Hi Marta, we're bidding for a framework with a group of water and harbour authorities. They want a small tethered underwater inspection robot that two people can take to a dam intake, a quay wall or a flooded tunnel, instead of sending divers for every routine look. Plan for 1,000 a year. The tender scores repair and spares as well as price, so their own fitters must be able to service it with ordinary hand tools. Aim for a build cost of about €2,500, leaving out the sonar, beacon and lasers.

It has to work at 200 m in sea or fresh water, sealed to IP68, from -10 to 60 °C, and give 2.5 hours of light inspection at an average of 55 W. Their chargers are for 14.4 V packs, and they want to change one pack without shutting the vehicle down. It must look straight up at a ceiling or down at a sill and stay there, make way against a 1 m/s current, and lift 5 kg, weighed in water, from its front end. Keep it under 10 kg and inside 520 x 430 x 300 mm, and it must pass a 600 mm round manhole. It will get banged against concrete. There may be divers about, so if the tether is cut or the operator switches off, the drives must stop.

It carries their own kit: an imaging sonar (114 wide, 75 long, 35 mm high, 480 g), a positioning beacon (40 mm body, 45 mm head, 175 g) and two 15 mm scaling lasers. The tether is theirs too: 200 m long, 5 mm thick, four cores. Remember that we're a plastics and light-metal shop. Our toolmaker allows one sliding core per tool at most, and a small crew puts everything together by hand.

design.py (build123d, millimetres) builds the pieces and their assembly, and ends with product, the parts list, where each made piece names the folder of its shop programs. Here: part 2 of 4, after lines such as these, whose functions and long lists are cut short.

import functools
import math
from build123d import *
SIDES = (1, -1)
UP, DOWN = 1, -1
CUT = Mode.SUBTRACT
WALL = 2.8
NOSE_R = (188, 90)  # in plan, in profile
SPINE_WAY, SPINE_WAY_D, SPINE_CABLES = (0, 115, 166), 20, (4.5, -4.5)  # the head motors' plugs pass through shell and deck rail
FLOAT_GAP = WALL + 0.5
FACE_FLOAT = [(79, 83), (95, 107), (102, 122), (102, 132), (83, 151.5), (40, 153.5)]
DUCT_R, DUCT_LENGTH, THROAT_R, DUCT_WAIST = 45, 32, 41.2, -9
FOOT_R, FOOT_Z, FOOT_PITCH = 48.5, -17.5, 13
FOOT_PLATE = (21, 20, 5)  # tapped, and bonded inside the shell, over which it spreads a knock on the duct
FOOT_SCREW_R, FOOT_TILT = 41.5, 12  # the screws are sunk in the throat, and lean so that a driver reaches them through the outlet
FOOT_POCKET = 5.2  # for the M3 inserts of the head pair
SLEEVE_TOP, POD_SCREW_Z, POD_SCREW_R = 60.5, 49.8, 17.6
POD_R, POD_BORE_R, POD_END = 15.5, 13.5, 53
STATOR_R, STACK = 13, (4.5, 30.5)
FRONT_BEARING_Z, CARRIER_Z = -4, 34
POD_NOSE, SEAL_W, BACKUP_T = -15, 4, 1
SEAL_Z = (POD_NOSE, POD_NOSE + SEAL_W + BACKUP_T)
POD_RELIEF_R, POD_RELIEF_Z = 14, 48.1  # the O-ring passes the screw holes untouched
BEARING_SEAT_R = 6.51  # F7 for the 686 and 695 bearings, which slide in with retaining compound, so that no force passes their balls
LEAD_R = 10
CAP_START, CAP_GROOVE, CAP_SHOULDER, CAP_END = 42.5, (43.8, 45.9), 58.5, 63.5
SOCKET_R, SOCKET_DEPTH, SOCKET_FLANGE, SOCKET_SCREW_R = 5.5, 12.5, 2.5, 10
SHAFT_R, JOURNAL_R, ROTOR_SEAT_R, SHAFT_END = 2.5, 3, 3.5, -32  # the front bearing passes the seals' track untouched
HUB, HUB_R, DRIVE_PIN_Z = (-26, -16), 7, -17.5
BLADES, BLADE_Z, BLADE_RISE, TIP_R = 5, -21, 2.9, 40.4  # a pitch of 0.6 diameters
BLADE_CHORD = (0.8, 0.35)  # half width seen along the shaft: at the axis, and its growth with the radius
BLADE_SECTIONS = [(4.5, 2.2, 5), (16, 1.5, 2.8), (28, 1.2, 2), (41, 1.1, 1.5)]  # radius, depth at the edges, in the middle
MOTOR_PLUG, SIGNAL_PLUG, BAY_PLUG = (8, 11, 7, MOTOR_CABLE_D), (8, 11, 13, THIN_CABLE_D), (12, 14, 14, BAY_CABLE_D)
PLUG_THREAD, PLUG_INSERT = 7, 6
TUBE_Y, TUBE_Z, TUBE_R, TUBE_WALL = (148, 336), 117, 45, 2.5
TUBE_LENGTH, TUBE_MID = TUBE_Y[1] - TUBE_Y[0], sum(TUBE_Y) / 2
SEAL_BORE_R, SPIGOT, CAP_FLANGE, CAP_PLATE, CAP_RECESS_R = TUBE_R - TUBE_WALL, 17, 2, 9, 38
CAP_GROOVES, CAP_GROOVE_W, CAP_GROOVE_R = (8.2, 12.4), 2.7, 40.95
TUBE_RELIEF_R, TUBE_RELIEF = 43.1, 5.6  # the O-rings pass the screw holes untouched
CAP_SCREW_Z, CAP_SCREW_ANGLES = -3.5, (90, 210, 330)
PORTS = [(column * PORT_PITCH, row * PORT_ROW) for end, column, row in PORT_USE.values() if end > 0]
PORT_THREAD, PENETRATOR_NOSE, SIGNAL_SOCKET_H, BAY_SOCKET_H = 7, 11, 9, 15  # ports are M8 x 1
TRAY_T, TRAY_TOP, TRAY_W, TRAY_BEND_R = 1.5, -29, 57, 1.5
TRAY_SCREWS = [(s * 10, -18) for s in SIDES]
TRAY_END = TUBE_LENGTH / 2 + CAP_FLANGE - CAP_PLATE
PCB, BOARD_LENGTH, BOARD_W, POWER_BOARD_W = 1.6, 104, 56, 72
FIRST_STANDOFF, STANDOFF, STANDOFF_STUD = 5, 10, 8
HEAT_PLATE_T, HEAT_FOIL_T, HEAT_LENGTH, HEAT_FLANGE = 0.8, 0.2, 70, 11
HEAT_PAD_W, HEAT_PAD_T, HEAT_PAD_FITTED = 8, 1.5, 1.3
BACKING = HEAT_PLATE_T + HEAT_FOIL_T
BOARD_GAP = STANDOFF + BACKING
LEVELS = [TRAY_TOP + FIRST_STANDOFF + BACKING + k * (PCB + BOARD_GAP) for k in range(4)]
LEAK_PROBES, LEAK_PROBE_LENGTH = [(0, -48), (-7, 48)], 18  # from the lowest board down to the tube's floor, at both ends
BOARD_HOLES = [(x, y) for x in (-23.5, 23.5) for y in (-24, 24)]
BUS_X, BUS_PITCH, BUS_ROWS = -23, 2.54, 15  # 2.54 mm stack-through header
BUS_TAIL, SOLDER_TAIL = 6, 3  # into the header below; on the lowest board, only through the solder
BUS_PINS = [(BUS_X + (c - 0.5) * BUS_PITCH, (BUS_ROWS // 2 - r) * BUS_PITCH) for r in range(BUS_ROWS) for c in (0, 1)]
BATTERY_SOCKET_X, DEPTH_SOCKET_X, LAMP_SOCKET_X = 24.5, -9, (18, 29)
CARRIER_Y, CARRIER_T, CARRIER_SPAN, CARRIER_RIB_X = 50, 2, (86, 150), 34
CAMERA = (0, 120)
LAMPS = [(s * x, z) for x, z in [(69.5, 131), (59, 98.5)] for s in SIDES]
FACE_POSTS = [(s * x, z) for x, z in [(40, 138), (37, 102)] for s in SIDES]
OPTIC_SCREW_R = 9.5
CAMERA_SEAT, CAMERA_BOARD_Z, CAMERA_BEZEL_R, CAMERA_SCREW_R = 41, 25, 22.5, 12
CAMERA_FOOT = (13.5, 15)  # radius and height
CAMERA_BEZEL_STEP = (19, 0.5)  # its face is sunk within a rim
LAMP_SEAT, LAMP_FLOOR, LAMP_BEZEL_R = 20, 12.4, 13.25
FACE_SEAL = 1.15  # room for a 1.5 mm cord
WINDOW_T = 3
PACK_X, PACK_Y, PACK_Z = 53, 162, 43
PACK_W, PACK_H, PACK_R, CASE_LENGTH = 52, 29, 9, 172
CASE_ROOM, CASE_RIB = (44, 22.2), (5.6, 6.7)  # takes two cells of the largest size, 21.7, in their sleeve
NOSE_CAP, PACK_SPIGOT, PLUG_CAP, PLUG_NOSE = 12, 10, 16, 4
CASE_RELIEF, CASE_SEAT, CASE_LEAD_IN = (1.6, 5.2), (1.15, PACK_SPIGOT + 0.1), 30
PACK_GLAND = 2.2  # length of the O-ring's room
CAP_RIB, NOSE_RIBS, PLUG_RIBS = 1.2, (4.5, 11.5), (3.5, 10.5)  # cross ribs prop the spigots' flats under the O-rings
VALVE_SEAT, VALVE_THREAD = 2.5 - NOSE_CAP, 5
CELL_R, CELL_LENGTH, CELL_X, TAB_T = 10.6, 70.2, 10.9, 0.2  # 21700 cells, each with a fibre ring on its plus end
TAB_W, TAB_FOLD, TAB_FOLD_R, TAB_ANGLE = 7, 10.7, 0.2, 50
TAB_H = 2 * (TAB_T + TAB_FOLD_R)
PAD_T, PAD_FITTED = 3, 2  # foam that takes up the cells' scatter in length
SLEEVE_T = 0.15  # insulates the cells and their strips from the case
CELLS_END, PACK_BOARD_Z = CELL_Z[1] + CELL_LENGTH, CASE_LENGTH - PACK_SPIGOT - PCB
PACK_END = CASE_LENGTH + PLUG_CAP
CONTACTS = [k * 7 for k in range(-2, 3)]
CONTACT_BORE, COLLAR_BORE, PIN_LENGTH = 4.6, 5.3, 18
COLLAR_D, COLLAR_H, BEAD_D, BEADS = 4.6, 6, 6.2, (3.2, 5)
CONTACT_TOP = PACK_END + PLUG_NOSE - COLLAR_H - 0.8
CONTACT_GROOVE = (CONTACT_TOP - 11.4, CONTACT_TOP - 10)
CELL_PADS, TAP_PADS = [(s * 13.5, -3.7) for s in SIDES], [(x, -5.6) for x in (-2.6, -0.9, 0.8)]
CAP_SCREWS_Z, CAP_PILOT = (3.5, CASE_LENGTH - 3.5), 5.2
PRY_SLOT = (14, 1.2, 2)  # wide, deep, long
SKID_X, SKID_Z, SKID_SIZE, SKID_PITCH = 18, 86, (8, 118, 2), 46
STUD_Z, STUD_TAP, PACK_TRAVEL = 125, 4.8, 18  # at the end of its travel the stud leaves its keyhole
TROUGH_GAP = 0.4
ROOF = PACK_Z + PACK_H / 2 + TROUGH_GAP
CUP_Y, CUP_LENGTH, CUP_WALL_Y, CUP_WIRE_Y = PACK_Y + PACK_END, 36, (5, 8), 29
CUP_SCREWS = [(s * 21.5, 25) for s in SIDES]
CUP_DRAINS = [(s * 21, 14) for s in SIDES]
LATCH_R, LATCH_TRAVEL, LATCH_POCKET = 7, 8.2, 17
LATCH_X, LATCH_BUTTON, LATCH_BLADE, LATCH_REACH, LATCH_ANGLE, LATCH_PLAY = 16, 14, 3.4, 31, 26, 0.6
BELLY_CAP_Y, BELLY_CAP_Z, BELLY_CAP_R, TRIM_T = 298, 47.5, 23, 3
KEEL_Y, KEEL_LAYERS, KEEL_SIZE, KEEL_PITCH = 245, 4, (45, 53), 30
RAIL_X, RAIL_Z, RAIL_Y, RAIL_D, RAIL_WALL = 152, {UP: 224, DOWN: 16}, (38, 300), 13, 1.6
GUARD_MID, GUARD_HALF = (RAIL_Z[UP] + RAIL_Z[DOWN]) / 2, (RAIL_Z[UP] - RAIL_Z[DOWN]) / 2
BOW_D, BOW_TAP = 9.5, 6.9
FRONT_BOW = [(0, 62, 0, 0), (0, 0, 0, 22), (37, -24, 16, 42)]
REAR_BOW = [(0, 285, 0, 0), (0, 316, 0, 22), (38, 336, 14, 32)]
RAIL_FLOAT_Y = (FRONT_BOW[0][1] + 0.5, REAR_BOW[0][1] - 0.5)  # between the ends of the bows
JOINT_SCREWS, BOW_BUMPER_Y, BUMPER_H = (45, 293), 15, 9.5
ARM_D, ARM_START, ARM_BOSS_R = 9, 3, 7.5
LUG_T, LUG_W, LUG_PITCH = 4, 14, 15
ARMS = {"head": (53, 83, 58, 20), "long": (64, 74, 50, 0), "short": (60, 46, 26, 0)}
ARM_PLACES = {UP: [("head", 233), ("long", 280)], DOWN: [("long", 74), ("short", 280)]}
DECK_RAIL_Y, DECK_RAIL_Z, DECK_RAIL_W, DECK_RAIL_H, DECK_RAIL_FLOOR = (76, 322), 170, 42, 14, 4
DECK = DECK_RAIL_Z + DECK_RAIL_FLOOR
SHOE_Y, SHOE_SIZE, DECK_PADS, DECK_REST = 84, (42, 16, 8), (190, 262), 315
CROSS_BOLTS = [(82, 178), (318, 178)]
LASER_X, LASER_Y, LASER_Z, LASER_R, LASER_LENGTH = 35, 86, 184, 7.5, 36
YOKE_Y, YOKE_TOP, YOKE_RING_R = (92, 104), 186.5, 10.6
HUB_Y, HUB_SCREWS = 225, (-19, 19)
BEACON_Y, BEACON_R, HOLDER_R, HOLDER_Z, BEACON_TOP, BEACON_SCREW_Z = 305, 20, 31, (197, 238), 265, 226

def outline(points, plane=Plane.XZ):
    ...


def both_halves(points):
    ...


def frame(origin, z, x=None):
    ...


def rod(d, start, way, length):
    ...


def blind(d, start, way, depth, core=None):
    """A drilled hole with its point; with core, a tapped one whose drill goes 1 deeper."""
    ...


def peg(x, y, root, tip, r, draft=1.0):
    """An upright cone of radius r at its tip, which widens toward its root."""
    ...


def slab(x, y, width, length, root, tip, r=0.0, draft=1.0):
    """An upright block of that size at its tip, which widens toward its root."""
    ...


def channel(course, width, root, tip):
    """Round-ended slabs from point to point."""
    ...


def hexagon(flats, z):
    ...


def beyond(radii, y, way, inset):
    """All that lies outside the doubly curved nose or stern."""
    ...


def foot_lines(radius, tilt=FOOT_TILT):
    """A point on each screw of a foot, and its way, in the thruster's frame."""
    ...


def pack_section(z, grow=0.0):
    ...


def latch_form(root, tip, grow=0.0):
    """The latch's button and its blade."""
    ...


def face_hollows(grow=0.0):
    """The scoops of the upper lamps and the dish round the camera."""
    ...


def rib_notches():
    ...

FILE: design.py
def make_face_float():
    """Rigid closed-cell foam that fills the nose round camera and lamps, on the faceplate's spacers"""
    with BuildPart() as foam:
        extrude(outline(both_halves(FACE_FLOAT), Plane.XY), CARRIER_Y - 8, taper=3)
        add([optic((0, 0)).inverse() * form for form in (beyond(NOSE_R, 0, -1, FLOAT_GAP), face_hollows(FLOAT_GAP))], mode=CUT)
        holes = [(CAMERA, -1, CAMERA_FOOT[0] + 0.3), (CAMERA, CAMERA_FOOT[1], 17.8), (CAMERA, 29, CAMERA_BEZEL_R + 0.3)]
        holes += [(place, -1, LAMP_BEZEL_R + 0.2) for place in LAMPS] + [(place, -1, 3.2) for place in FACE_POSTS]
        add([peg(*place, CARRIER_Y, start, r, 0.6) for place, start, r in holes], mode=CUT)
        add([slab(x, z + 19, 40, 14, CARRIER_Y, 22, 3, 2) for x, z in LAMPS[:2]] + [slab(x, z - 14, 15, 8, CARRIER_Y, -1) for x, z in LAMPS[2:]], mode=CUT)
        add(rib_notches(), mode=CUT)
    return foam.part


def optic_holes():
    return [((s * OPTIC_SCREW_R, 0, 0), (0, 0, 1)) for s in SIDES]


CAMERA_OUTSIDE = [(CAMERA_FOOT[0] - 0.5, 0), (CAMERA_FOOT[0], 0.5), CAMERA_FOOT, (17.5, CAMERA_FOOT[1] + 4), (17.5, 29.5), (20.3, 32.3), (21, 33), (21, CAMERA_SEAT - FACE_SEAL - 0.7), (20.3, CAMERA_SEAT - FACE_SEAL), (16.5, CAMERA_SEAT - FACE_SEAL), (16.5, CAMERA_SEAT)]
CAMERA_INSIDE = [(15, CAMERA_SEAT), (15, CAMERA_BOARD_Z), (9, CAMERA_BOARD_Z), (9, 10), (4, 10), (4, 0)]


def make_camera_housing():
    with BuildPart() as housing:
        revolve(outline(CAMERA_OUTSIDE + CAMERA_INSIDE), Axis.Z)
        add([blind(2.5, at, way, 5, 2.05) for at, way in optic_holes()], mode=CUT)
        add([blind(2, (s * CAMERA_SCREW_R, 0, CAMERA_BOARD_Z), (0, 0, -1), 4.5, 1.6) for s in SIDES], mode=CUT)
    return housing.part


def bezel_profiles(outer, thread, aperture, seat, back, lip):
    """Outside and inside of a threaded ring that draws a window onto its seat; pitch 1."""
    front, core = seat + WINDOW_T + lip, thread - 0.54
    outside = [(outer - 0.3, back), (outer, back + 0.3), (outer, front - 0.6), (outer - 0.6, front)]
    inside = [(aperture, front), (aperture, seat + WINDOW_T), (core, seat + WINDOW_T), (core, seat + 0.5), (thread + 0.2, seat + 0.5), (thread + 0.2, seat - 1.5), (thread, seat - 1.5), (thread, back)]
    return outside, inside


CAMERA_BEZEL = bezel_profiles(CAMERA_BEZEL_R, 21, 15.5, CAMERA_SEAT, 33.5, 2)  # M42 x 1
LAMP_BEZEL = bezel_profiles(LAMP_BEZEL_R, 12, 9.75, LAMP_SEAT, 13.5, 1)  # M24 x 1


def make_bezel(profiles):
    with BuildPart() as bezel:
        revolve(outline(profiles[0] + profiles[1]), Axis.Z)
    return bezel.part


def make_camera_bezel():
    r, deep = CAMERA_BEZEL_STEP
    with BuildPart() as bezel:
        add(make_bezel(CAMERA_BEZEL))
        add(rod(2 * r, (0, 0, CAMERA_BEZEL[0][-1][1]), (0, 0, -1), deep), mode=CUT)
    return bezel.part


def make_lamp_bezel():
    return make_bezel(LAMP_BEZEL)


def make_dome_window():
    with BuildPart() as dome:
        with Locations((0, 0, -2.5)):
            Sphere(16)
        split(bisect_by=Plane.XY)
        add(rod(40.6, (0, 0, 0), (0, 0, 1), WINDOW_T))
        with Locations((0, 0, -2.5)):
            Sphere(13, mode=CUT)
    return dome.part


def make_camera_module():
    with BuildPart() as camera:
        revolve(outline([(0, 0), (14.5, 0), (14.5, PCB), (8.5, PCB), (8.5, 9), (6, 9), (6, 14), (8, 15), (8, 20), (5.5, 20.5), (5, 19.6), (0, 19.6)]), Axis.Z)
        with Locations((0, 0, 15.5)):
            Sphere(5.8)
        with Locations((0, 0, -2)):
            Box(9, 5, 4)
        add([rod(2.2, (s * CAMERA_SCREW_R, 0, 0), (0, 0, 1), PCB) for s in SIDES], mode=CUT)
    return camera.part


LAMP_RELIEF = (10.5, 13)
LAMP_OUTSIDE = [(11.7, 0), (12, 0.3), (12, LAMP_RELIEF[0]), (11.2, LAMP_RELIEF[0]), (11.2, LAMP_RELIEF[1]), (12, LAMP_RELIEF[1]), (12, LAMP_SEAT - FACE_SEAL - 0.6), (11.4, LAMP_SEAT - FACE_SEAL), (9.5, LAMP_SEAT - FACE_SEAL), (9.5, LAMP_SEAT)]
LAMP_INSIDE = [(8.5, LAMP_SEAT), (8.5, LAMP_FLOOR), (4, LAMP_FLOOR), (4, 0)]


def make_lamp_body():
    with BuildPart() as body:
        revolve(outline(LAMP_OUTSIDE + LAMP_INSIDE), Axis.Z)
        add([blind(2.5, at, way, 5, 2.05) for at, way in optic_holes()], mode=CUT)
    return body.part


REFLECTOR_H = LAMP_SEAT - LAMP_FLOOR - PCB - 0.1
REFLECTOR = [(8.45, 0), (8.45, REFLECTOR_H), (8, REFLECTOR_H), (5.5, 1), (5.5, 0)]


def make_reflector():
    with BuildPart() as reflector:
        revolve(outline(REFLECTOR), Axis.Z)
    return reflector.part


def make_disc(d, high, bore=0.0):
    with BuildPart() as disc:
        with BuildSketch():
            Circle(d / 2)
            if bore:
                Circle(bore / 2, mode=CUT)
        extrude(amount=high)
    return disc.part


def make_led_board():
    return make_disc(16.8, PCB)


# ================================================================ thruster
def pylon(inset=0.0):
    """The swept fin from the pod's sleeve to the foot; inset gives its core."""
    with BuildPart() as fin:
        for z in (DUCT_WAIST - 1, 49.5) if inset else (DUCT_WAIST, SLEEVE_TOP - 2):
            along = (z - DUCT_WAIST) / (SLEEVE_TOP - 2 - DUCT_WAIST)
            tip, root, nose = 44.4 - 26.2 * along - 1.1 * inset, 11 - 4 * along - inset, 5 - 1.5 * along - inset
            with BuildSketch(Plane.XY.offset(z)):
                with BuildLine():
                    Polyline((tip - 0.8 * nose, nose), (10, root), (10, -root), (tip - 0.8 * nose, -nose))
                    ThreePointArc((tip - 0.8 * nose, -nose), (tip, 0), (tip - 0.8 * nose, nose))
                make_face()
        loft(ruled=True)
        if inset:
            add(peg(0, 0, 52, DUCT_WAIST - 2, 17.9, 0.55), mode=CUT)
            add(peg(0, 0, DUCT_WAIST - 2, 52, THROAT_R - 1.4).rotate(Axis.Z, 180), mode=Mode.INTERSECT)
    return fin.part


def sleeve_bore():
    return Solid.make_cone(16.3, POD_R + 0.1, CAP_SHOULDER - DUCT_WAIST, Plane.XY.offset(DUCT_WAIST))


def foot_screw_way():
    """A sunk countersink and its clearance hole; z = 0 on the screw's head."""
    with BuildPart() as way:
        revolve(outline([(0, -2.6), (6, -2.6), (1.6, 1.8), (1.6, 9), (0, 9)]), Axis.Z)
    return way.part


def make_duct(drilled=True):
    foot = Plane((FOOT_R, 0, FOOT_Z), (0, 1, 0), (1, 0, 0))
    with BuildPart() as duct:
        with BuildSketch(Plane.XZ):
            with BuildLine():
                RadiusArc((DUCT_R, DUCT_WAIST), (43.7, -DUCT_LENGTH), 300)
                Polyline((43.7, -DUCT_LENGTH), (41.7, -DUCT_LENGTH), (THROAT_R, DUCT_WAIST), (41.9, -1.3))
                ThreePointArc((41.9, -1.3), (43.3, 0), (44.7, -1.3))
                Line((44.7, -1.3), (DUCT_R, DUCT_WAIST))
            make_face()
        revolve(axis=Axis.Z)
        add(peg(0, 0, DUCT_WAIST, SLEEVE_TOP, 17.4))
        fillet(duct.edges().sort_by(Axis.Z)[-1], 1.8)
        add(pylon())
        add([slab(30, 0, 25.6, 1.6, DUCT_WAIST, -2, draft=3).rotate(Axis.Z, angle) for angle in (90, 180, 270)])
        for s in SIDES:
            add([foot * peg(s * FOOT_PITCH / 2, 0, -6.5, 0, 3.9, 2), foot * slab(s * FOOT_PITCH / 2, 0, 2.2, 19, -6.5, 0, 1, 2)])
            add(foot * rod(4, (s * FOOT_PITCH / 2, 0, 0), (0, 0, -1), FOOT_POCKET), mode=CUT)
        add([sleeve_bore(), pylon(1.9), rod(28.4, (0, 0, 50), (0, 0, 1), 20)], mode=CUT)
        if drilled:
            add(rod(2.7, (0, -25, POD_SCREW_Z), (0, 1, 0), 50), mode=CUT)
            add([frame(at, way) * foot_screw_way() for at, way in foot_lines(FOOT_SCREW_R)], mode=CUT)
    return duct.part


def foot_plate_plane():
    return Plane((FOOT_R + WALL, 0, FOOT_Z), (0, 1, 0), (1, 0, 0))


def foot_plate_holes():
    plane = foot_plate_plane()
    return [(plane.to_local_coords(at), plane.to_local_coords(plane.origin + way)) for at, way in foot_lines(FOOT_R + WALL - 0.5)]


def make_foot_plate(tapped=True):
    with BuildPart() as plate:
        with BuildSketch():
            RectangleRounded(*FOOT_PLATE[:2], 4)
        extrude(amount=FOOT_PLATE[2])
        if tapped:
            add([rod(3, at, way, 8) for at, way in foot_plate_holes()], mode=CUT)
    return plate.part


POD_OUTSIDE = [(10, POD_NOSE), (16.15, DUCT_WAIST), (16.15, -3), (POD_R, -1), (POD_R, POD_END)]
POD_MOUTH = [(POD_RELIEF_R + 0.2, POD_END), (POD_RELIEF_R, POD_END - 0.5), (POD_RELIEF_R, POD_RELIEF_Z), (POD_BORE_R, POD_RELIEF_Z - 1.4)]
POD_INSIDE = [
    (POD_BORE_R, CARRIER_Z), (STATOR_R, CARRIER_Z), (STATOR_R, STACK[0]), (12.4, STACK[0]), (12.4, 1), (BEARING_SEAT_R + 0.5, 1), (BEARING_SEAT_R, 0.5),
    (BEARING_SEAT_R, FRONT_BEARING_Z), (5.5, FRONT_BEARING_Z), (5.5, FRONT_BEARING_Z - 0.5),
]
POD_SEAL_BORE = [(2.75, FRONT_BEARING_Z - 0.5), (2.75, SEAL_Z[1] + SEAL_W), (7.5, SEAL_Z[1] + SEAL_W), (7.5, POD_NOSE + 0.6), (7.75, POD_NOSE)]


def make_motor_pod():
    with BuildPart() as pod:
        revolve(outline(POD_OUTSIDE + POD_MOUTH + POD_INSIDE + POD_SEAL_BORE), Axis.Z)
        add(rod(2.7, (0, -25, POD_SCREW_Z), (0, 1, 0), 50), mode=CUT)
    return pod.part


CAP_SPIGOT_R, CAP_STEP_R, CAP_ROOT_R, POD_SCREW_TAP = POD_BORE_R - 0.03, POD_RELIEF_R - 0.04, 12.33, 5.1
POD_CAP_SPIGOT = [
    (CAP_SPIGOT_R - 0.3, CAP_START), (CAP_SPIGOT_R, CAP_START + 0.5), (CAP_SPIGOT_R, POD_RELIEF_Z - 0.3), (CAP_STEP_R, POD_RELIEF_Z + 0.2), (CAP_STEP_R, POD_END), (POD_R, POD_END),
]
POD_CAP_HEAD = [(POD_R, CAP_SHOULDER - 0.3), (POD_R - 0.3, CAP_SHOULDER), (14, CAP_SHOULDER), (14, CAP_END - 0.5), (13.5, CAP_END)]
POD_CAP_INSIDE = [(SOCKET_R, CAP_END), (SOCKET_R, CAP_START + 4.5), (11, CAP_START)]


def groove(root, outer, start, end):
    return outline([(root, start), (outer + 1, start), (outer + 1, end), (root, end)])


def make_pod_cap():
    with BuildPart() as cap:
        revolve(outline(POD_CAP_SPIGOT + POD_CAP_HEAD + POD_CAP_INSIDE), Axis.Z)
        revolve(groove(CAP_ROOT_R, CAP_SPIGOT_R, *CAP_GROOVE), Axis.Z, mode=CUT)
        add([blind(2.5, (0, s * CAP_STEP_R, POD_SCREW_Z), (0, -s, 0), POD_SCREW_TAP, 2.05) for s in SIDES], mode=CUT)
        add([blind(2.5, (s * SOCKET_SCREW_R, 0, CAP_END), (0, 0, -1), 5, 2.05) for s in SIDES], mode=CUT)
    return cap.part


BEARING_CARRIER_OUTSIDE = [(13.18, 0), (13.48, 0.3), (13.48, 5)]
BEARING_CARRIER_INSIDE = [(5, 5), (5, 4), (BEARING_SEAT_R, 4), (BEARING_SEAT_R, 0.3), (6.8, 0)]


def make_bearing_carrier():
    with BuildPart() as carrier:
        revolve(outline(BEARING_CARRIER_OUTSIDE + BEARING_CARRIER_INSIDE), Axis.Z)
        add(rod(5, (LEAD_R, 0, 0), (0, 0, 1), 5), mode=CUT)
    return carrier.part


SHAFT_NOSE = [(1.6, SHAFT_END), (2, SHAFT_END + 0.4), (2, HUB[0] + 2), (SHAFT_R, HUB[0] + 2.9)]
SHAFT_JOURNAL = [(SHAFT_R, FRONT_BEARING_Z), (JOURNAL_R - 0.2, FRONT_BEARING_Z), (JOURNAL_R, FRONT_BEARING_Z + 0.4), (JOURNAL_R, FRONT_BEARING_Z + 5), (ROTOR_SEAT_R, FRONT_BEARING_Z + 5)]
SHAFT_TAIL = [(ROTOR_SEAT_R, CARRIER_Z), (SHAFT_R, CARRIER_Z), (SHAFT_R, CARRIER_Z + 3.7), (SHAFT_R - 0.3, CARRIER_Z + 4)]
SHAFT = SHAFT_NOSE + SHAFT_JOURNAL + SHAFT_TAIL


def make_motor_shaft():
    with BuildPart() as shaft:
        revolve(outline([(0, SHAFT_END), *SHAFT, (0, SHAFT[-1][1])]), Axis.Z)
        add(rod(2, (-5, 0, DRIVE_PIN_Z), (1, 0, 0), 10), mode=CUT)
    return shaft.part


def make_stator():
    with BuildPart() as stator:
        with BuildSketch(Plane.XY.offset(STACK[0])):
            Circle(STATOR_R - 0.02)
            Circle(7.5, mode=CUT)
            with PolarLocations(7.8, 9, start_angle=20):
                Rectangle(2, 1.2, mode=CUT)
        extrude(amount=STACK[1] - STACK[0])
        for z, way in zip(STACK, (-1, 1)):
            with BuildSketch(Plane.XY.offset(z)):
                with PolarLocations(LEAD_R, 9):
                    RectangleRounded(3.6, 5.4, 1.2)
            extrude(amount=2.6 * way)
    return stator.part


def make_rotor():
    with BuildPart() as rotor:
        with BuildSketch(Plane.XY.offset(STACK[0])):
            Circle(7.15)
            Circle(ROTOR_SEAT_R + 0.02, mode=CUT)
            with PolarLocations(7, 6):
                Rectangle(3, 0.8, mode=CUT)
        extrude(amount=STACK[1] - STACK[0])
    return rotor.part


def make_shaft_seal():
    with BuildPart() as seal:
        revolve(outline([(7.5, 0), (7.5, 4), (6, 4), (6, 3.7), (3.2, 3.7), (SHAFT_R, 1), (3.6, 0.6), (4.4, 2.6), (6.2, 2.6), (6.2, 0)]), Axis.Z)
    return seal.part


def plug_nose(thread, play=0.0):
    """Thread and contact insert of a screw-in plug, or with play the room for them; z = 0 at the socket's mouth."""
    return [rod(thread, (0, 0, 0), (0, 0, -1), PLUG_THREAD + play), rod(thread - 2 + play, (0, 0, 0), (0, 0, -1), PLUG_THREAD + PLUG_INSERT + play)]


def make_screw_plug(thread, ring, length, cable):
    """Moulded onto its cable; its fluted ring turns with the thread."""
    with BuildPart() as plug:
        with BuildSketch():
            Circle(ring / 2)
            with PolarLocations(ring / 2 + 0.5, 10):
                Circle(0.9, mode=CUT)
        extrude(amount=length / 2)
        add([peg(0, 0, length / 2, length, cable / 2 + 1.3, 5), *plug_nose(thread)])
    return plug.part


def make_pod_socket():
    """Sealed by an O-ring under its flange, and round each pin, so that no water passes between pod and cable; z = 0 on the flange."""
    with BuildPart() as socket:
        add([rod(26.4, (0, 0, 0), (0, 0, -1), SOCKET_FLANGE), rod(2 * SOCKET_R - 0.1, (0, 0, 0), (0, 0, -1), SOCKET_FLANGE + SOCKET_DEPTH)])
        add([rod(2.8, (s * SOCKET_SCREW_R, 0, 0), (0, 0, -1), SOCKET_FLANGE) for s in SIDES] + plug_nose(MOTOR_PLUG[0], 0.2), mode=CUT)
    return socket.part


def half_chord(radius):
    return BLADE_CHORD[0] + BLADE_CHORD[1] * radius


def blade(hand):
    with BuildPart() as vane:
        for radius, edge, middle in BLADE_SECTIONS:
            c, rise = half_chord(radius), hand * BLADE_RISE
            with BuildSketch(Plane((radius, 0, BLADE_Z), (0, 1, 0), (1, 0, 0))):
                with BuildLine():
                    for s in SIDES:
                        Bezier((-c, -rise + s * edge / 2), (0, s * (middle - edge / 2)), (c, rise + s * edge / 2))
                        Line((s * c, s * rise - edge / 2), (s * c, s * rise + edge / 2))
                make_face()
        loft()
        Cylinder(TIP_R, 100, mode=Mode.INTERSECT, rotation=(0, 0, 180))
    return vane.part


def make_propeller(hand):
    with BuildPart() as propeller:
        revolve(outline([(0, HUB[0]), (HUB_R - 0.8, HUB[0]), (HUB_R - 0.1, HUB[0] + 1), (HUB_R, BLADE_Z), (HUB_R - 0.1, HUB[1] - 1), (HUB_R - 0.4, HUB[1]), (0, HUB[1])]), Axis.Z)
        with PolarLocations(0, BLADES):
            add(blade(hand))
        add(slab(0, 0, 10.4, 2.05, HUB[1] + 1, DRIVE_PIN_Z - 1, 0.5, 2), mode=CUT)  # slot for the drive pin
        add(peg(0, 0, HUB[1] + 1, HUB[0], SHAFT_R + 0.03, 0.55), mode=CUT)
    return propeller.part


def make_right_propeller():
    return make_propeller(1)


def make_left_propeller():
    return make_propeller(-1)


# ================================================================ pressure housing
TUBE_MOUTH = [(TUBE_RELIEF_R + 0.2, 0), (TUBE_RELIEF_R, -0.5), (TUBE_RELIEF_R, -TUBE_RELIEF), (SEAL_BORE_R, -TUBE_RELIEF - 1.6)]  # 85 H8 with a 20 degree lead-in


def radial(angle):
    return Vector(math.cos(math.radians(angle)), math.sin(math.radians(angle)), 0)

def tube_holes():
    return [(radial(a) * TUBE_R + Vector(0, 0, s * (TUBE_LENGTH / 2 + CAP_SCREW_Z)), -radial(a)) for s in SIDES for a in CAP_SCREW_ANGLES]


def make_pressure_tube():
    end = [(TUBE_R, TUBE_LENGTH / 2)] + [(r, TUBE_LENGTH / 2 + z) for r, z in TUBE_MOUTH]
    with BuildPart() as tube:
        revolve(outline(end + [(r, -z) for r, z in reversed(end)]), Axis.Z)
        add([rod(3.2, at - way, way, 5) for at, way in tube_holes()], mode=CUT)
    return tube.part


END_CAP_R, END_CAP_STEP_R, CAP_SCREW_TAP = SEAL_BORE_R - 0.04, TUBE_RELIEF_R - 0.06, 5  # f7
END_CAP_OUTSIDE = [
    (END_CAP_R - 0.4, -SPIGOT), (END_CAP_R, 1 - SPIGOT), (END_CAP_R, -TUBE_RELIEF - 0.4), (END_CAP_STEP_R, 0.2 - TUBE_RELIEF), (END_CAP_STEP_R, 0),
    (TUBE_R, 0), (TUBE_R, CAP_FLANGE - 0.4), (TUBE_R - 0.4, CAP_FLANGE),
]
END_CAP_INSIDE = [(0, CAP_FLANGE), (0, CAP_FLANGE - CAP_PLATE), (CAP_RECESS_R, CAP_FLANGE - CAP_PLATE), (CAP_RECESS_R, -SPIGOT)]


def make_end_cap():
    with BuildPart() as cap:
        revolve(outline(END_CAP_OUTSIDE + END_CAP_INSIDE), Axis.Z)
        for z in CAP_GROOVES:
            revolve(groove(CAP_GROOVE_R, END_CAP_R, -z - CAP_GROOVE_W, -z), Axis.Z, mode=CUT)
        with Locations(*PORTS):
            Hole(4)
        add([blind(3, radial(a) * END_CAP_STEP_R + Vector(0, 0, CAP_SCREW_Z), -radial(a), CAP_SCREW_TAP, 2.5) for a in CAP_SCREW_ANGLES], mode=CUT)
        add([blind(3, (x, y, CAP_FLANGE - CAP_PLATE), (0, 0, 1), 5.5, 2.5) for x, y in TRAY_SCREWS], mode=CUT)
    return cap.part


TRAY_TAB, TRAY_TAB_TOP, TRAY_FORK, TRAY_PROBE_R = 9, -13, 68, 4
TRAY_PLAN = [(TRAY_W / 2, BOARD_HOLES[0][1] - 6), (TRAY_W / 2, BOARD_LENGTH / 2), (TRAY_SCREWS[0][0] + TRAY_TAB / 2, TRAY_FORK)]


def make_board_tray():
    with BuildPart() as tray:
        with BuildSketch(Plane.XY.offset(TRAY_TOP)):
            Polygon(*both_halves(TRAY_PLAN), align=None)
            with Locations(*BOARD_HOLES):
                Circle(1.7, mode=CUT)
            with Locations(LEAK_PROBES[1]):
                Circle(TRAY_PROBE_R, mode=CUT)
        extrude(amount=TRAY_T, dir=(0, 0, -1))
        for x, z in TRAY_SCREWS:
            knee, heel = (TRAY_END - TRAY_T, TRAY_TOP), (TRAY_END, TRAY_TOP - TRAY_T)
            with BuildSketch(Plane.YZ.offset(x)) as tab:
                Polygon((TRAY_FORK, heel[1]), heel, (heel[0], TRAY_TAB_TOP), (knee[0], TRAY_TAB_TOP), knee, (TRAY_FORK, knee[1]), align=None)
                fillet(tab.vertices().sort_by_distance(heel)[0], TRAY_BEND_R + TRAY_T)
                fillet(tab.vertices().sort_by_distance(knee)[0], TRAY_BEND_R)
            extrude(amount=TRAY_TAB / 2, both=True)
            add(rod(3.4, (x, TRAY_END, z), (0, -1, 0), TRAY_T), mode=CUT)
    return tray.part


HEAT_FACE_R, HEAT_PAD_RISE = SEAL_BORE_R - HEAT_PAD_FITTED, HEAT_FLANGE - HEAT_PAD_W / 2


def heat_slope(level):
    """The angle above the tube's middle at which a heat plate's pad meets the bore."""
    return math.degrees(math.asin((LEVELS[level] - BACKING) / math.hypot(HEAT_FACE_R, HEAT_PAD_RISE)) + math.atan2(HEAT_PAD_RISE, HEAT_FACE_R))


def heat_corner(level):
    """Where the outer faces of a heat plate and its right flange meet."""
    return radial(heat_slope(level)) * HEAT_FACE_R - radial(heat_slope(level) + 90) * HEAT_PAD_RISE


def heat_openings():
    with BuildSketch() as openings:
        with Locations(*BOARD_HOLES):
            Circle(1.6)
        with Locations((BUS_X, 0)):
            RectangleRounded(2 * BUS_PITCH + 1.6, BUS_ROWS * BUS_PITCH + 1.4, 0.8)
    return openings.sketch


def make_heat_plate(level):
    corner, slope = heat_corner(level), heat_slope(level)
    tip, lead = corner + radial(slope + 90) * HEAT_FLANGE, HEAT_PLATE_T * math.tan(math.radians(45 + slope / 2))
    knee = corner + Vector(-lead, HEAT_PLATE_T)
    with BuildPart() as plate:
        with BuildSketch(Plane.XZ) as section:
            Polygon(*both_halves([(p.X, p.Y) for p in (corner, tip, tip - radial(slope) * HEAT_PLATE_T, knee)]), align=None)
            for p, r in ((corner, 2 * HEAT_PLATE_T), (knee, HEAT_PLATE_T)):
                fillet([section.vertices().sort_by_distance((s * p.X, p.Y))[0] for s in SIDES], r)
        extrude(amount=HEAT_LENGTH / 2, both=True)
        extrude(Pos(0, 0, corner.Y) * heat_openings(), HEAT_PLATE_T + 1, both=True, mode=CUT)
    return plate.part


def make_heat_foil(board_width):
    with BuildPart() as foil:
        with BuildSketch():
            RectangleRounded(board_width + 2, HEAT_LENGTH + 2, 1)
            add(heat_openings(), mode=CUT)
        extrude(amount=HEAT_FOIL_T)
    return foil.part


def make_heat_pad():
    """Tacky on its flange; a film on its outer face lets the tube slide over it."""
    with BuildPart() as pad:
        Box(HEAT_LENGTH, HEAT_PAD_W, HEAT_PAD_T, align=(Align.CENTER, Align.CENTER, Align.MIN))
    return pad.part


def make_stack_board(width):
    with BuildPart() as board:
        with BuildSketch():
            RectangleRounded(width, BOARD_LENGTH, 2)
            with Locations(*BOARD_HOLES):
                Circle(1.6, mode=CUT)
            with Locations(*BUS_PINS):
                Circle(0.5, mode=CUT)
        extrude(amount=PCB)
    return board.part


def make_driver_board():
    with BuildPart() as board:
        add(make_stack_board(BOARD_W))
        with Locations(*LEAK_PROBES), GridLocations(1, BUS_PITCH, 1, 2):
            Hole(0.5)
    return board.part


def make_leak_probe():
    """Two long gilded pins that water bridges; z = 0 under the board."""
    with BuildPart() as probe:
        Box(BUS_PITCH, 2 * BUS_PITCH, 2.5, align=(Align.CENTER, Align.CENTER, Align.MAX))
        with Locations((0, 0, (SOLDER_TAIL - LEAK_PROBE_LENGTH) / 2)), GridLocations(1, BUS_PITCH, 1, 2):
            Box(0.64, 0.64, LEAK_PROBE_LENGTH + SOLDER_TAIL)
    return probe.part


def make_power_board():
    with BuildPart() as board:
        add(make_stack_board(POWER_BOARD_W))
        with Locations(*[(s * BATTERY_SOCKET_X, BOARD_LENGTH / 2 - 4.6) for s in SIDES]), GridLocations(7.7, 1, 2, 1):
            Hole(1.5)  # pegs of the Micro-Fit sockets
    return board.part


def make_main_board():
    return make_stack_board(BOARD_W)


def make_bus_header(tail):
    with BuildPart() as header:
        with Locations((BUS_X, 0, BOARD_GAP / 2 - 0.1)):
            Box(2 * BUS_PITCH, BUS_ROWS * BUS_PITCH, BOARD_GAP - 0.2)
        with Locations(*[(x, y, -tail / 2) for x, y in BUS_PINS]):
            Box(0.64, 0.64, tail)
        with Locations(*[(x, y, BOARD_GAP - BUS_TAIL / 2) for x, y in BUS_PINS]):
            Box(0.66, 0.66, BUS_TAIL, mode=CUT)
    return header.part


def make_standoff(high):
    """M3, with its stud upward."""
    with BuildPart() as standoff:
        extrude(hexagon(5.5, 0), high)
        add(rod(3, (0, 0, high), (0, 0, 1), STANDOFF_STUD))
        add(rod(3, (0, 0, 0), (0, 0, 1), min(high - 1, 6)), mode=CUT)
    return standoff.part


def make_stack_buffer():
    """Serves as the stack's nut, and steadies it against the tube's bore."""
    with BuildPart() as buffer:
        add(rod(10, (0, 0, 0), (0, 0, 1), 16))
        fillet(buffer.edges().sort_by(Axis.Z)[-1], 1)
        add(rod(3, (0, 0, 0), (0, 0, 1), 6), mode=CUT)
    return buffer.part


def make_port_fitting(bore, nose=PENETRATOR_NOSE):
    """Penetrator, plug or sensor for an M8 x 1 port, with its seal captive under the hexagon."""
    with BuildPart() as fitting:
        extrude(hexagon(11, 0), 5)
        add(rod(8, (0, 0, 0), (0, 0, -1), PORT_THREAD))
        add(peg(0, 0, 5, nose, 4.4, 4))
        if bore:
            Hole(bore / 2)
    return fitting.part


def make_port_socket(plug, high):
    """Bulkhead socket for an M8 x 1 port and a screw-in plug, sealed round each pin."""
    thread, ring, *_ = plug
    with BuildPart() as socket:
        extrude(hexagon(ring, 0), high)
        add(rod(8, (0, 0, 0), (0, 0, -1), PORT_THREAD))
        with Locations((0, 0, high)):
            add(plug_nose(thread, 0.2), mode=CUT)
    return socket.part


# ================================================================ batteries
def case_room(z, inset=0.0, notched=True):
    with BuildSketch(Plane.XY.offset(z)) as room:
        SlotOverall(CASE_ROOM[0] - 2 * inset, CASE_ROOM[1] - 2 * inset)
        if notched:
            with Locations((0, CASE_RIB[1] + 5)):
                RectangleRounded(CASE_RIB[0] + 2 * inset, 10 + 2 * inset, 1.6 + inset, mode=CUT)
    return room.sketch


def skid_screws():
    return [(s * SKID_X, -PACK_H / 2, SKID_Z + k * SKID_PITCH) for s in SIDES for k in (-1, 0, 1)]


def case_ends():
    """A frame in each end face of the case, with z pointing inward."""
    return [Plane.XY, Plane((0, 0, CASE_LENGTH), (-1, 0, 0), (0, 0, -1))]


def oval(*levels):
    """The case's room without its rib, through (so much wider, at z)."""
    with BuildPart() as form:
        loft([case_room(z, -grow, notched=False) for grow, z in levels], ruled=True)
    return form.part


def make_battery_case():
    (relief, relief_end), (seat, seat_end) = CASE_RELIEF, CASE_SEAT
    mouth = oval((relief, 0), CASE_RELIEF, (seat, relief_end + (relief - seat) / math.tan(math.radians(CASE_LEAD_IN))), (seat, seat_end))
    with BuildPart() as case:
        extrude(pack_section(0), CASE_LENGTH)
        extrude(case_room(0), CASE_LENGTH, mode=CUT)
        add([end * mouth for end in case_ends()], mode=CUT)
        add(blind(3, (0, PACK_H / 2, STUD_Z), (0, -1, 0), STUD_TAP, 2.5), mode=CUT)
        add([blind(2, at, (0, 1, 0), 2.6, 1.6) for at in skid_screws()], mode=CUT)
        add([rod(2.4, (0, -PACK_H / 2, z), (0, 1, 0), 5) for z in CAP_SCREWS_Z], mode=CUT)
    return case.part


SPIGOT_STEP = CASE_RELIEF[0] - 0.05


def cap_spigot():
    """Fills the case's relief and seat, and carries the O-ring on its last step"""
    step, seat, gland = CASE_RELIEF[1], CASE_SEAT[0] - 0.05, CASE_SEAT[1] - PACK_GLAND
    return [oval((SPIGOT_STEP, 0), (SPIGOT_STEP - 0.05, step)), oval((seat, step), (seat - 0.03, gland)), oval((0.02, gland), (0, PACK_SPIGOT))]


def cap_hollow(floor):
    """A cap's inside, with a land that keeps its screw's hole blind"""
    return oval((-1.65, PACK_SPIGOT), (-1.9, floor)) - slab(0, -7.8, 4.6, 5, floor - 1, CAP_SCREWS_Z[0] + 3, draft=0.5)


def cap_ribs(places, floor, top, splay=0):
    """From wall to wall; splayed, they pass the screw's land."""
    return [Pos(s * x, 0) * Rot(0, 0, s * splay) * slab(0, 0, CAP_RIB, CASE_ROOM[1] - 2.2, floor, top, draft=0.5) for x in places for s in SIDES]


def cap_pilot():
    return blind(1.7, (0, -CASE_ROOM[1] / 2 - SPIGOT_STEP, CAP_SCREWS_Z[0]), (0, 1, 0), CAP_PILOT)


def pry_slot():
    wide, deep, long = PRY_SLOT
    return slab(0, -PACK_H / 2, wide, 2 * deep, 0, -long, draft=2)


def pack_nose():
    with BuildPart() as nose:
        for angle in (0, 25, 50, 75):
            rise, pull = math.sin(math.radians(angle)) / math.sin(math.radians(75)), 1 - math.cos(math.radians(angle))
            with BuildSketch(Plane.XY.offset(-NOSE_CAP * rise)):
                RectangleRounded(PACK_W - rise - 16 * pull, PACK_H - rise - 7 * pull, PACK_R - 2 * pull)
        loft()
    return nose.part


def nose_pockets():
    """Core out the nose's corners, outside the O-ring"""
    course = [Vector(CELL_X, 0) + radial(angle) * (CASE_ROOM[1] / 2 + SPIGOT_STEP + 1.15) for angle in (33, 53)]
    return [channel([(u * p.X, v * p.Y) for p in course], 1.9, 0, -6)[0] for u in SIDES for v in SIDES]


def make_battery_nose(drilled=True):
    with BuildPart() as cap:
        add([pack_nose(), *cap_spigot()])
        add([cap_hollow(3 - NOSE_CAP), pry_slot(), *nose_pockets()], mode=CUT)
        add([peg(0, 0, VALVE_SEAT, VALVE_SEAT + VALVE_THREAD, 5.5, 12), *cap_ribs(NOSE_RIBS, 3 - NOSE_CAP, PACK_SPIGOT)])
        add(peg(0, 0, -NOSE_CAP - 1, VALVE_SEAT, 4.3, 3), mode=CUT)
        if drilled:
            add([cap_pilot(), rod(5, (0, 0, VALVE_SEAT), (0, 0, 1), VALVE_THREAD)], mode=CUT)
    return cap.part


def make_relief_valve():
    """Lets a failing cell's gas out; the pack's seals are tested through its port."""
    with BuildPart() as valve:
        revolve(outline([(0, -VALVE_THREAD), (2.5, -VALVE_THREAD), (2.5, 0), (4, 0), (4, 2.3), (0, 2.3)]), Axis.Z)
        extrude(hexagon(3, 2.3), -1.8, mode=CUT)
    return valve.part


def make_pack_o_ring():
    with BuildPart() as ring:
        course = case_room(0, -0.6, notched=False).wire()
        with BuildSketch(frame(course @ 0, course % 0)):
            Circle(0.75)
        sweep(path=course)
    return ring.part


def make_battery_plug(drilled=True):
    """The skirt floods from the contacts' end; the ribbed inner wall bears the sea's pressure."""
    end, mouth, floor, block, ribs = case_ends()[1], PACK_END + PLUG_NOSE, PACK_END - 2.2, CONTACT_GROOVE[0] - 2, PACK_BOARD_Z + PCB + 2.7
    with BuildPart() as cap:
        loft([pack_section(CASE_LENGTH), pack_section(PACK_END, -0.2)], ruled=True)
        loft([pack_section(CASE_LENGTH + 3.2, -1.8), pack_section(PACK_END, -1.6)], ruled=True, mode=CUT)
        add([end * form for form in (oval((0.3, 0), (0, -PLUG_CAP)), *cap_spigot())])
        add([end * cap_hollow(CASE_LENGTH - floor), end * pry_slot()], mode=CUT)
        add(slab(0, 0, 39, 11, PACK_END, PACK_END + PLUG_NOSE, 5.4, 3))
        add([slab(0, 0, 36, 8, floor, block, 3.6), *cap_ribs(PLUG_RIBS[:1], floor, ribs, 12), *cap_ribs(PLUG_RIBS[1:], floor, ribs)])
        for x in CONTACTS:
            add([rod(CONTACT_BORE, (x, 0, block), (0, 0, 1), 30), peg(x, 0, block, block + 0.8, CONTACT_BORE / 2, 20)], mode=CUT)
            add([peg(x, 0, mouth, mouth - 0.8, COLLAR_BORE / 2, 30), peg(x, 0, mouth, CONTACT_GROOVE[1] + 3.5, COLLAR_BORE / 2, 0.55)], mode=CUT)
        if drilled:
            add(end * cap_pilot(), mode=CUT)
    return cap.part


def make_cell_spacer():
    with BuildPart() as spacer:
        loft([case_room(0, 0.2), case_room(PACK_BOARD_Z - CELLS_END, 0.35)], ruled=True)
        loft([case_room(0, 1.65), case_room(PACK_BOARD_Z - CELLS_END, 1.5)], ruled=True, mode=CUT)
    return spacer.part


def make_cell_pad():
    with BuildPart() as pad:
        extrude(case_room(0, 0.4), PAD_T)
    return pad.part


def make_cell_sleeve():
    with BuildPart() as sleeve:
        extrude(case_room(0, 0.03) - case_room(0, 0.03 + SLEEVE_T), CELLS_END - PACK_SPIGOT - 0.5)
    return sleeve.part


def make_pack_board():
    with BuildPart() as board:
        extrude(case_room(0, 0.25), PCB)
        with Locations(*[(x, 0) for x in CONTACTS]):
            Hole(0.8)
        with Locations(*CELL_PADS):
            Hole(0.85)
    return board.part


def make_cell_bridge():
    with BuildPart() as strip:
        with BuildSketch():
            SlotCenterToCenter(2 * CELL_X, 12)
            with Locations((0, -5)):
                SlotOverall(10, 2.4, rotation=90)
        extrude(amount=TAB_T)
    return strip.part


def make_cell_tab():
    """Welded to two cells as they lie side by side, then folded so that they stand end to end."""
    with BuildPart() as tab:
        with BuildSketch():
            Circle(TAB_W / 2)
            Rectangle(TAB_FOLD, TAB_W, align=(Align.MIN, Align.CENTER))
        extrude(amount=TAB_T)
        revolve(tab.faces().sort_by(Axis.X)[-1], Axis((TAB_FOLD, 0, TAB_H / 2), (0, -1, 0)), 90)
        mirror(about=Plane.XY.offset(TAB_H / 2))
    return tab.part


def make_cell_terminal():
    return make_disc(12, TAB_T)


def make_contact_socket():
    length, low, high = (z - PACK_BOARD_Z - PCB for z in (CONTACT_TOP, *CONTACT_GROOVE))
    with BuildPart() as socket:
        revolve(outline([(0, -PCB), (0.75, -PCB), (0.75, 0), (1.4, 0), (1.4, low - 2), (2.25, low - 1), (2.25, length), (1.52, length), (1.52, length - 9), (0, length - 9)]), Axis.Z)
        revolve(groove(1.5, 2.25, low, high), Axis.Z, mode=CUT)
    return socket.part


def make_contact_pin():
    """3 mm gilded bullet contact; z = 0 under its collar."""
    with BuildPart() as pin:
        revolve(outline([(0, -4), (1.3, -4), (1.3, -1), (2.2, -1), (2.2, 0), (1.5, 0), (1.5, PIN_LENGTH), (0, PIN_LENGTH)]), Axis.Z)
        fillet(pin.edges().sort_by(Axis.Z)[-1], 1.2)
    return pin.part


def make_skid(sunk=True):
    with BuildPart() as skid:
        with BuildSketch():
            SlotOverall(SKID_SIZE[1], SKID_SIZE[0])
            with GridLocations(SKID_PITCH, 1, 3, 1):
                Circle(1.2, mode=CUT)
        extrude(amount=SKID_SIZE[2])
        if sunk:
            with Locations((0, 0, SKID_SIZE[2])), GridLocations(SKID_PITCH, 1, 3, 1):
                CounterSinkHole(1.2, 2.25, counter_sink_angle=90)
    return skid.part


STUD_NECK = WALL + TROUGH_GAP + 0.1
STUD = [(1.2, -4), (1.5, -3.7), (1.5, -1), (1.15, -1), (1.15, 0), (2.5, 0), (2.5, STUD_NECK), (4.5, STUD_NECK), (4.5, STUD_NECK + 1), (2, STUD_NECK + 3)]
STUD_HOLE_Z = 1.6  # for the pin that tightens the stud, with thread lock


def make_battery_stud():
    with BuildPart() as stud:
        revolve(outline([(0, STUD[0][1]), *STUD, (0, STUD[-1][1])]), Axis.Z)
        add(rod(1.5, (-5, 0, STUD_HOLE_Z), (1, 0, 0), 10), mode=CUT)
    return stud.part


def cup_form(inset, start):
    """Open to the bay's roof, which is z = 0; y runs aft from the pack's end."""
    end = CUP_LENGTH - inset
    with BuildPart() as form:
        with BuildSketch():
            with Locations((0, (start + end) / 2)):
                Rectangle(PACK_W + 0.8 - 2 * inset, end - start)
        extrude(amount=-(PACK_H + TROUGH_GAP - inset), taper=1)
        fillet(form.edges().group_by(Axis.Z)[0].sort_by(Axis.Y)[1:], PACK_R - inset)
    return form.part


def cup_mouth():
    """The oval recess round the pins."""
    with BuildPart() as mouth:
        loft([pack_section(-30, -2.2), pack_section(CUP_WALL_Y[0], -2.8)], ruled=True)
    return Plane((0, 0, PACK_Z - ROOF), (-1, 0, 0), (0, 1, 0)) * mouth.part


def make_contact_cup(drilled=True):
    with BuildPart() as cup:
        add(cup_form(0, 0))
        add([cup_form(2.5, CUP_WALL_Y[1] - 0.26), cup_mouth()], mode=CUT)
        for x, y in CUP_SCREWS:
            add((peg(x, y, -30, 0, 2.9, 0.5) - peg(x, y, 1, -31, 0.95, 0.45)) & cup_form(1, -5))
        for x, y in CUP_DRAINS:
            add(peg(x, y, -30, 0, 3.8, 0.5) & cup_form(1, -5))
            add(peg(x, y, 1, -31, 2, 0.5), mode=CUT)
        if drilled:
            add([rod(3.05, (x, 1, PACK_Z - ROOF), (0, 1, 0), 10) for x in CONTACTS], mode=CUT)
    return cup.part


def make_contact_gasket():
    with BuildPart() as gasket:
        with BuildSketch():
            SlotOverall(40, 12)
            with Locations(*[(x, 0) for x in CONTACTS]):
                Circle(1.5, mode=CUT)
        extrude(amount=1)
        r, top = COLLAR_D / 2, COLLAR_H + 1
        beads = [(out, 1 + z + along) for z in BEADS for out, along in ((r, -0.6), (BEAD_D / 2, -0.15), (BEAD_D / 2, 0.15), (r, 0.7))]
        collar = outline([(1.5, 1), (r, 1), *beads, (r - 0.1, top), (1.5, top)])
        for x in CONTACTS:
            revolve(Pos(x, 0) * collar, Axis((x, 0, 0), (0, 0, 1)))
    return gasket.part


def make_latch():
    """z = 0 at the bay's roof; a finger presses the button in, and the blade frees the pack."""
    face, skirt, top = -LATCH_BUTTON, LATCH_POCKET - LATCH_TRAVEL, LATCH_POCKET + WALL
    with BuildPart() as latch:
        add(latch_form(skirt, face)[0])
        chamfer(latch.edges().sort_by(Axis.Z)[0], 0.7)
        add(latch_form(skirt, 0.3 - LATCH_TRAVEL)[1])
        add(peg(0, 0, skirt, face + 2, 5.2, 0.5), mode=CUT)
        revolve(outline([(0, face + 1), (2.9, face + 1), (2.6, top), (1.2, top), (1.08, top - 12), (0, top - 12)]), Axis.Z)
        with PolarLocations(0, 3, start_angle=60):
            add(slab(4, 0, 3.6, 1, face + 1, LATCH_POCKET - SPRING_FITTED))  # the spring's seat
        add(peg(0, 0, face - 1, top - 16, 1.5, 0.6), mode=CUT)
    return latch.part


SPRING_D, SPRING_WIRE, SPRING_FITTED = 8.5, 0.6, LATCH_POCKET - 0.5


def make_latch_spring():
    return make_disc(SPRING_D, SPRING_FITTED, SPRING_D - 2 * SPRING_WIRE)


BELLY_CAP_H, BELLY_CAP_DISH = 2 * TRIM_T + 2.8, (14, 0.6)


def make_belly_cap():
    with BuildPart() as cap:
        add(peg(0, 0, 0, BELLY_CAP_H, BELLY_CAP_R, 2))
        fillet(cap.edges().sort_by(Axis.Z)[-1], 1.5)
        with PolarLocations(BELLY_CAP_R + 5.5, 10, start_angle=18):
            add(peg(0, 0, BELLY_CAP_H + 1, -1, 7, 2), mode=CUT)
        add(peg(0, 0, -1, 2 * TRIM_T, BELLY_CAP_R - 3.2, 2), mode=CUT)
        add(peg(0, 0, BELLY_CAP_H + 1, BELLY_CAP_H - BELLY_CAP_DISH[1], BELLY_CAP_DISH[0], 10), mode=CUT)
        Hole(1.9)
    return cap.part


def make_trim_weight():
    return make_disc(38, TRIM_T, 4)


def make_keel_weight():
    with BuildPart() as weight:
        with BuildSketch():
            RectangleRounded(*KEEL_SIZE, 5)
            with GridLocations(1, KEEL_PITCH, 1, 2):
                Circle(2.25, mode=CUT)
        extrude(amount=TRIM_T)
    return weight.part


# ================================================================ guards
def bent(corners, d):
    """Rod along (point, radius of the bend there)."""
    with BuildPart() as bar:
        with BuildLine() as path:
            last = corners[0][0]
            for (a, _), (b, r), (c, _) in zip(corners, corners[1:], corners[2:]):
                into, out = (b - a).normalized(), (c - b).normalized()
                lead = r * math.tan(math.radians(into.get_angle(out)) / 2)
                Line(last, b - into * lead)
                last = b + out * lead
                TangentArc(b - into * lead, last, tangent=into)
            Line(last, corners[-1][0])
        with BuildSketch(frame(corners[0][0], corners[1][0] - corners[0][0])):
            Circle(d / 2)
        sweep(path=path.wire())
    return bar.part


def bow_corners(rows):
    return [(Vector(out, y, half * (GUARD_HALF - drop)), r) for half in (UP, DOWN) for out, y, drop, r in rows[::half]]


def bow_holes(ys):
    return [((0, y, half * (GUARD_HALF + BOW_D / 2)), (0, 0, -half)) for y in ys for half in (UP, DOWN)]


def make_bow(rows, ys):
    with BuildPart() as bow:
        add(bent(bow_corners(rows), BOW_D))
        add([blind(3, at, way, BOW_TAP, 2.5) for at, way in bow_holes(ys)], mode=CUT)
    return bow.part


def make_front_bow():
    return make_bow(FRONT_BOW, (BOW_BUMPER_Y, JOINT_SCREWS[0]))


def make_rear_bow():
    return make_bow(REAR_BOW, JOINT_SCREWS[1:])


def arm_way(angle):
    return Vector(math.cos(math.radians(angle)), 0, math.sin(math.radians(angle)))


def arm_corners(kind):
    reach, rise, r, angle = ARMS[kind]
    way = arm_way(angle)
    return [(way * ARM_START, 0), (way * (reach / way.X), r), (Vector(reach, 0, rise), 0)]


def make_arm(kind):
    with BuildPart() as arm:
        add(bent(arm_corners(kind), ARM_D))
        chamfer(arm.edges().sort_by(Axis.Z)[-1], 0.5)
        add(rod(RAIL_D - 2 * RAIL_WALL + 0.2, (0, -RAIL_D, 0), (0, 1, 0), 2 * RAIL_D), mode=CUT)  # hollow end, clear of the rail's bore
    return arm.part


def make_stay_lug():
    with BuildPart() as lug:
        with BuildSketch():
            with Locations((LUG_PITCH / 2, 0)):
                SlotCenterToCenter(LUG_PITCH, LUG_W)
            Circle(ARM_D / 2 + 0.1, mode=CUT)
            with Locations((LUG_PITCH, 0)):
                Circle(2.4, mode=CUT)
        extrude(amount=LUG_T)
    return lug.part


def make_head_arm():
    return make_arm("head")


def make_long_arm():
    return make_arm("long")


def make_short_arm():
    return make_arm("short")


def rail_sockets(half, hand):
    return [(Vector(0, y, 0), arm_way(hand * ARMS[kind][3])) for kind, y in ARM_PLACES[half]]


def make_guard_rail(half, hand):
    with BuildPart() as rail:
        with BuildSketch(Plane.XZ.offset(-RAIL_Y[1])):
            Circle(RAIL_D / 2)
            Circle(RAIL_D / 2 - RAIL_WALL, mode=CUT)
        extrude(amount=RAIL_Y[1] - RAIL_Y[0])
        add([rod(3.2, (0, y, -RAIL_D), (0, 0, 1), 2 * RAIL_D) for y in JOINT_SCREWS], mode=CUT)
        add([rod(ARM_D + 0.1, at, way, RAIL_D) for at, way in rail_sockets(half, hand)], mode=CUT)
    return rail.part


def make_right_top_rail():
    return make_guard_rail(UP, 1)


def make_left_top_rail():
    return make_guard_rail(UP, -1)


def make_bottom_rail():
    return make_guard_rail(DOWN, 1)


def make_rail_float():
    """A rod of the floats' foam that fills a top rail"""
    return make_disc(BOW_D, RAIL_FLOAT_Y[1] - RAIL_FLOAT_Y[0])


def make_wrap(length, turns):
    """Tape wound half over itself."""
    r, pitch = RAIL_D / 2 + 0.05, length / turns
    laps = [(r + out, (k + along) * pitch) for k in range(turns) for out, along in ((0.8, 0), (1.6, 0.3))]
    with BuildPart() as wrap:
        revolve(outline([(r, 0), *laps, (r + 0.8, length), (r, length)]), Axis.Z)
    return wrap.part


def make_bumper():
    with BuildPart() as bumper:
        revolve(outline([(1.5, 0), (5.6, 0), (4.8, BUMPER_H - 0.6), (4.2, BUMPER_H), (3, BUMPER_H), (3, 3), (1.5, 3)]), Axis.Z)
    return bumper.part


# ================================================================ deck and add-ons
def deck_rail_section():
    w, top = DECK_RAIL_W / 2, DECK_RAIL_Z + DECK_RAIL_H
    with BuildSketch() as section:
        Polygon(*both_halves([(w, DECK_RAIL_Z), (w, top), (w - 7, top), (w - 7, top - 2), (w - 2, top - 2), (w - 2, DECK - 2), (13.5, DECK - 2), (13.5, DECK)]), align=None)
        fillet(section.vertices(), 0.5)
    return section.sketch


def along_hull(section, span):
    """A length of profile that lies fore and aft."""
    with BuildPart() as length:
        extrude(Plane.XZ.offset(-span[0]) * section, span[1] - span[0], dir=(0, 1, 0))
    return length.part


DECK_RAIL_TAPS = [(3, y) for y in (sum(YOKE_Y) / 2, *(HUB_Y + y for y in HUB_SCREWS))] + [(4, BEACON_Y)]
DECK_RAIL_HOLES = [(4.5, y) for y in DECK_PADS] + [(SPINE_WAY_D, SPINE_WAY[1]), (8.4, HUB_Y)]  # the last clears the shell's sprue mark


def make_deck_rail():
    with BuildPart() as rail:
        add(along_hull(deck_rail_section(), DECK_RAIL_Y))
        add([rod(d, (0, y, DECK), (0, 0, -1), 4) for d, y in DECK_RAIL_TAPS], mode=CUT)
        add([rod(d, (0, y, DECK), (0, 0, -1), DECK_RAIL_FLOOR) for d, y in DECK_RAIL_HOLES], mode=CUT)
        add([rod(3.2, (-30, *bolt), (1, 0, 0), 60) for bolt in CROSS_BOLTS], mode=CUT)
        with Locations((0, SHOE_Y, DECK)):
            CounterSinkHole(2.25, 4.5, counter_sink_angle=90)
    return rail.part


def make_rail_shoe():
    with BuildPart() as shoe:
        Box(*SHOE_SIZE)
        Hole(2.25)
    return shoe.part


def yoke_section():
    with BuildSketch() as section:
        Polygon(*both_halves([(6, DECK), (6, DECK_RAIL_Z + DECK_RAIL_H + 0.1), (LASER_X, DECK_RAIL_Z + DECK_RAIL_H + 0.1), (LASER_X, YOKE_TOP)]), align=None)
        with Locations(*[(s * LASER_X, LASER_Z) for s in SIDES]):
            Circle(YOKE_RING_R)
            Circle(LASER_R + 0.05, mode=CUT)
        fillet([v for v in section.vertices() if abs(v.X) < LASER_X - LASER_R - 1 and v.Y > LASER_Z + 0.05], 3.1)
    return section.sketch


def make_laser_yoke():
    y = sum(YOKE_Y) / 2
    with BuildPart() as yoke:
        add(along_hull(yoke_section(), YOKE_Y))
        add([rod(3.4, (0, y, DECK), (0, 0, 1), 20)] + [rod(3, (s * LASER_X, y, LASER_Z), (0, 0, 1), 20) for s in SIDES], mode=CUT)
    return yoke.part


def make_laser():
    with BuildPart() as laser:
        revolve(outline([(0, 2.5), (2.5, 2.5), (2.5, 1.2), (4, 1.2), (4.5, 0), (5.5, 0), (5.9, 0.5), (5.9, 3), (6.8, 3), (6.8, 5), (LASER_R, 5), (LASER_R, LASER_LENGTH - 5), (2.5, LASER_LENGTH - 3), (2, LASER_LENGTH), (0, LASER_LENGTH)]), Axis.Z)
    return laser.part


def make_laser_driver():
    with BuildPart() as driver:
        with Locations((0, DECK_RAIL_Y[0] + 7.5, DECK + 7.5)):
            Box(18, 15, 15)
        chamfer(driver.edges().group_by(Axis.Z)[-1].sort_by(Axis.Y)[0], 3.5)
        with BuildSketch(frame((0, DECK_RAIL_Y[0] + 1.75, DECK + 13.25), (0, -1, 1), (1, 0, 0))):
            RectangleRounded(13.5, 3.8, 0.5)
        extrude(amount=-0.3, mode=CUT)  # recess for a label
        add(rod(7, (-18.9, *CROSS_BOLTS[0]), (1, 0, 0), 37.8))
        add(rod(3.1, (-20, *CROSS_BOLTS[0]), (1, 0, 0), 40), mode=CUT)
    return driver.part


def make_hub():
    with BuildPart() as hub:
        with BuildSketch():
            RectangleRounded(26, 48, 4)
        extrude(amount=5)
        add(rod(12, (0, 0, 5), (0, 0, 1), 8))  # M12 socket
        add([rod(3.4, (0, y, 0), (0, 0, 1), 5) for y in HUB_SCREWS], mode=CUT)
    return hub.part


HOLDER_WALL, HOLDER_FLOOR = 2.5, 3.8
BEACON_SEAT = HOLDER_Z[0] + HOLDER_WALL
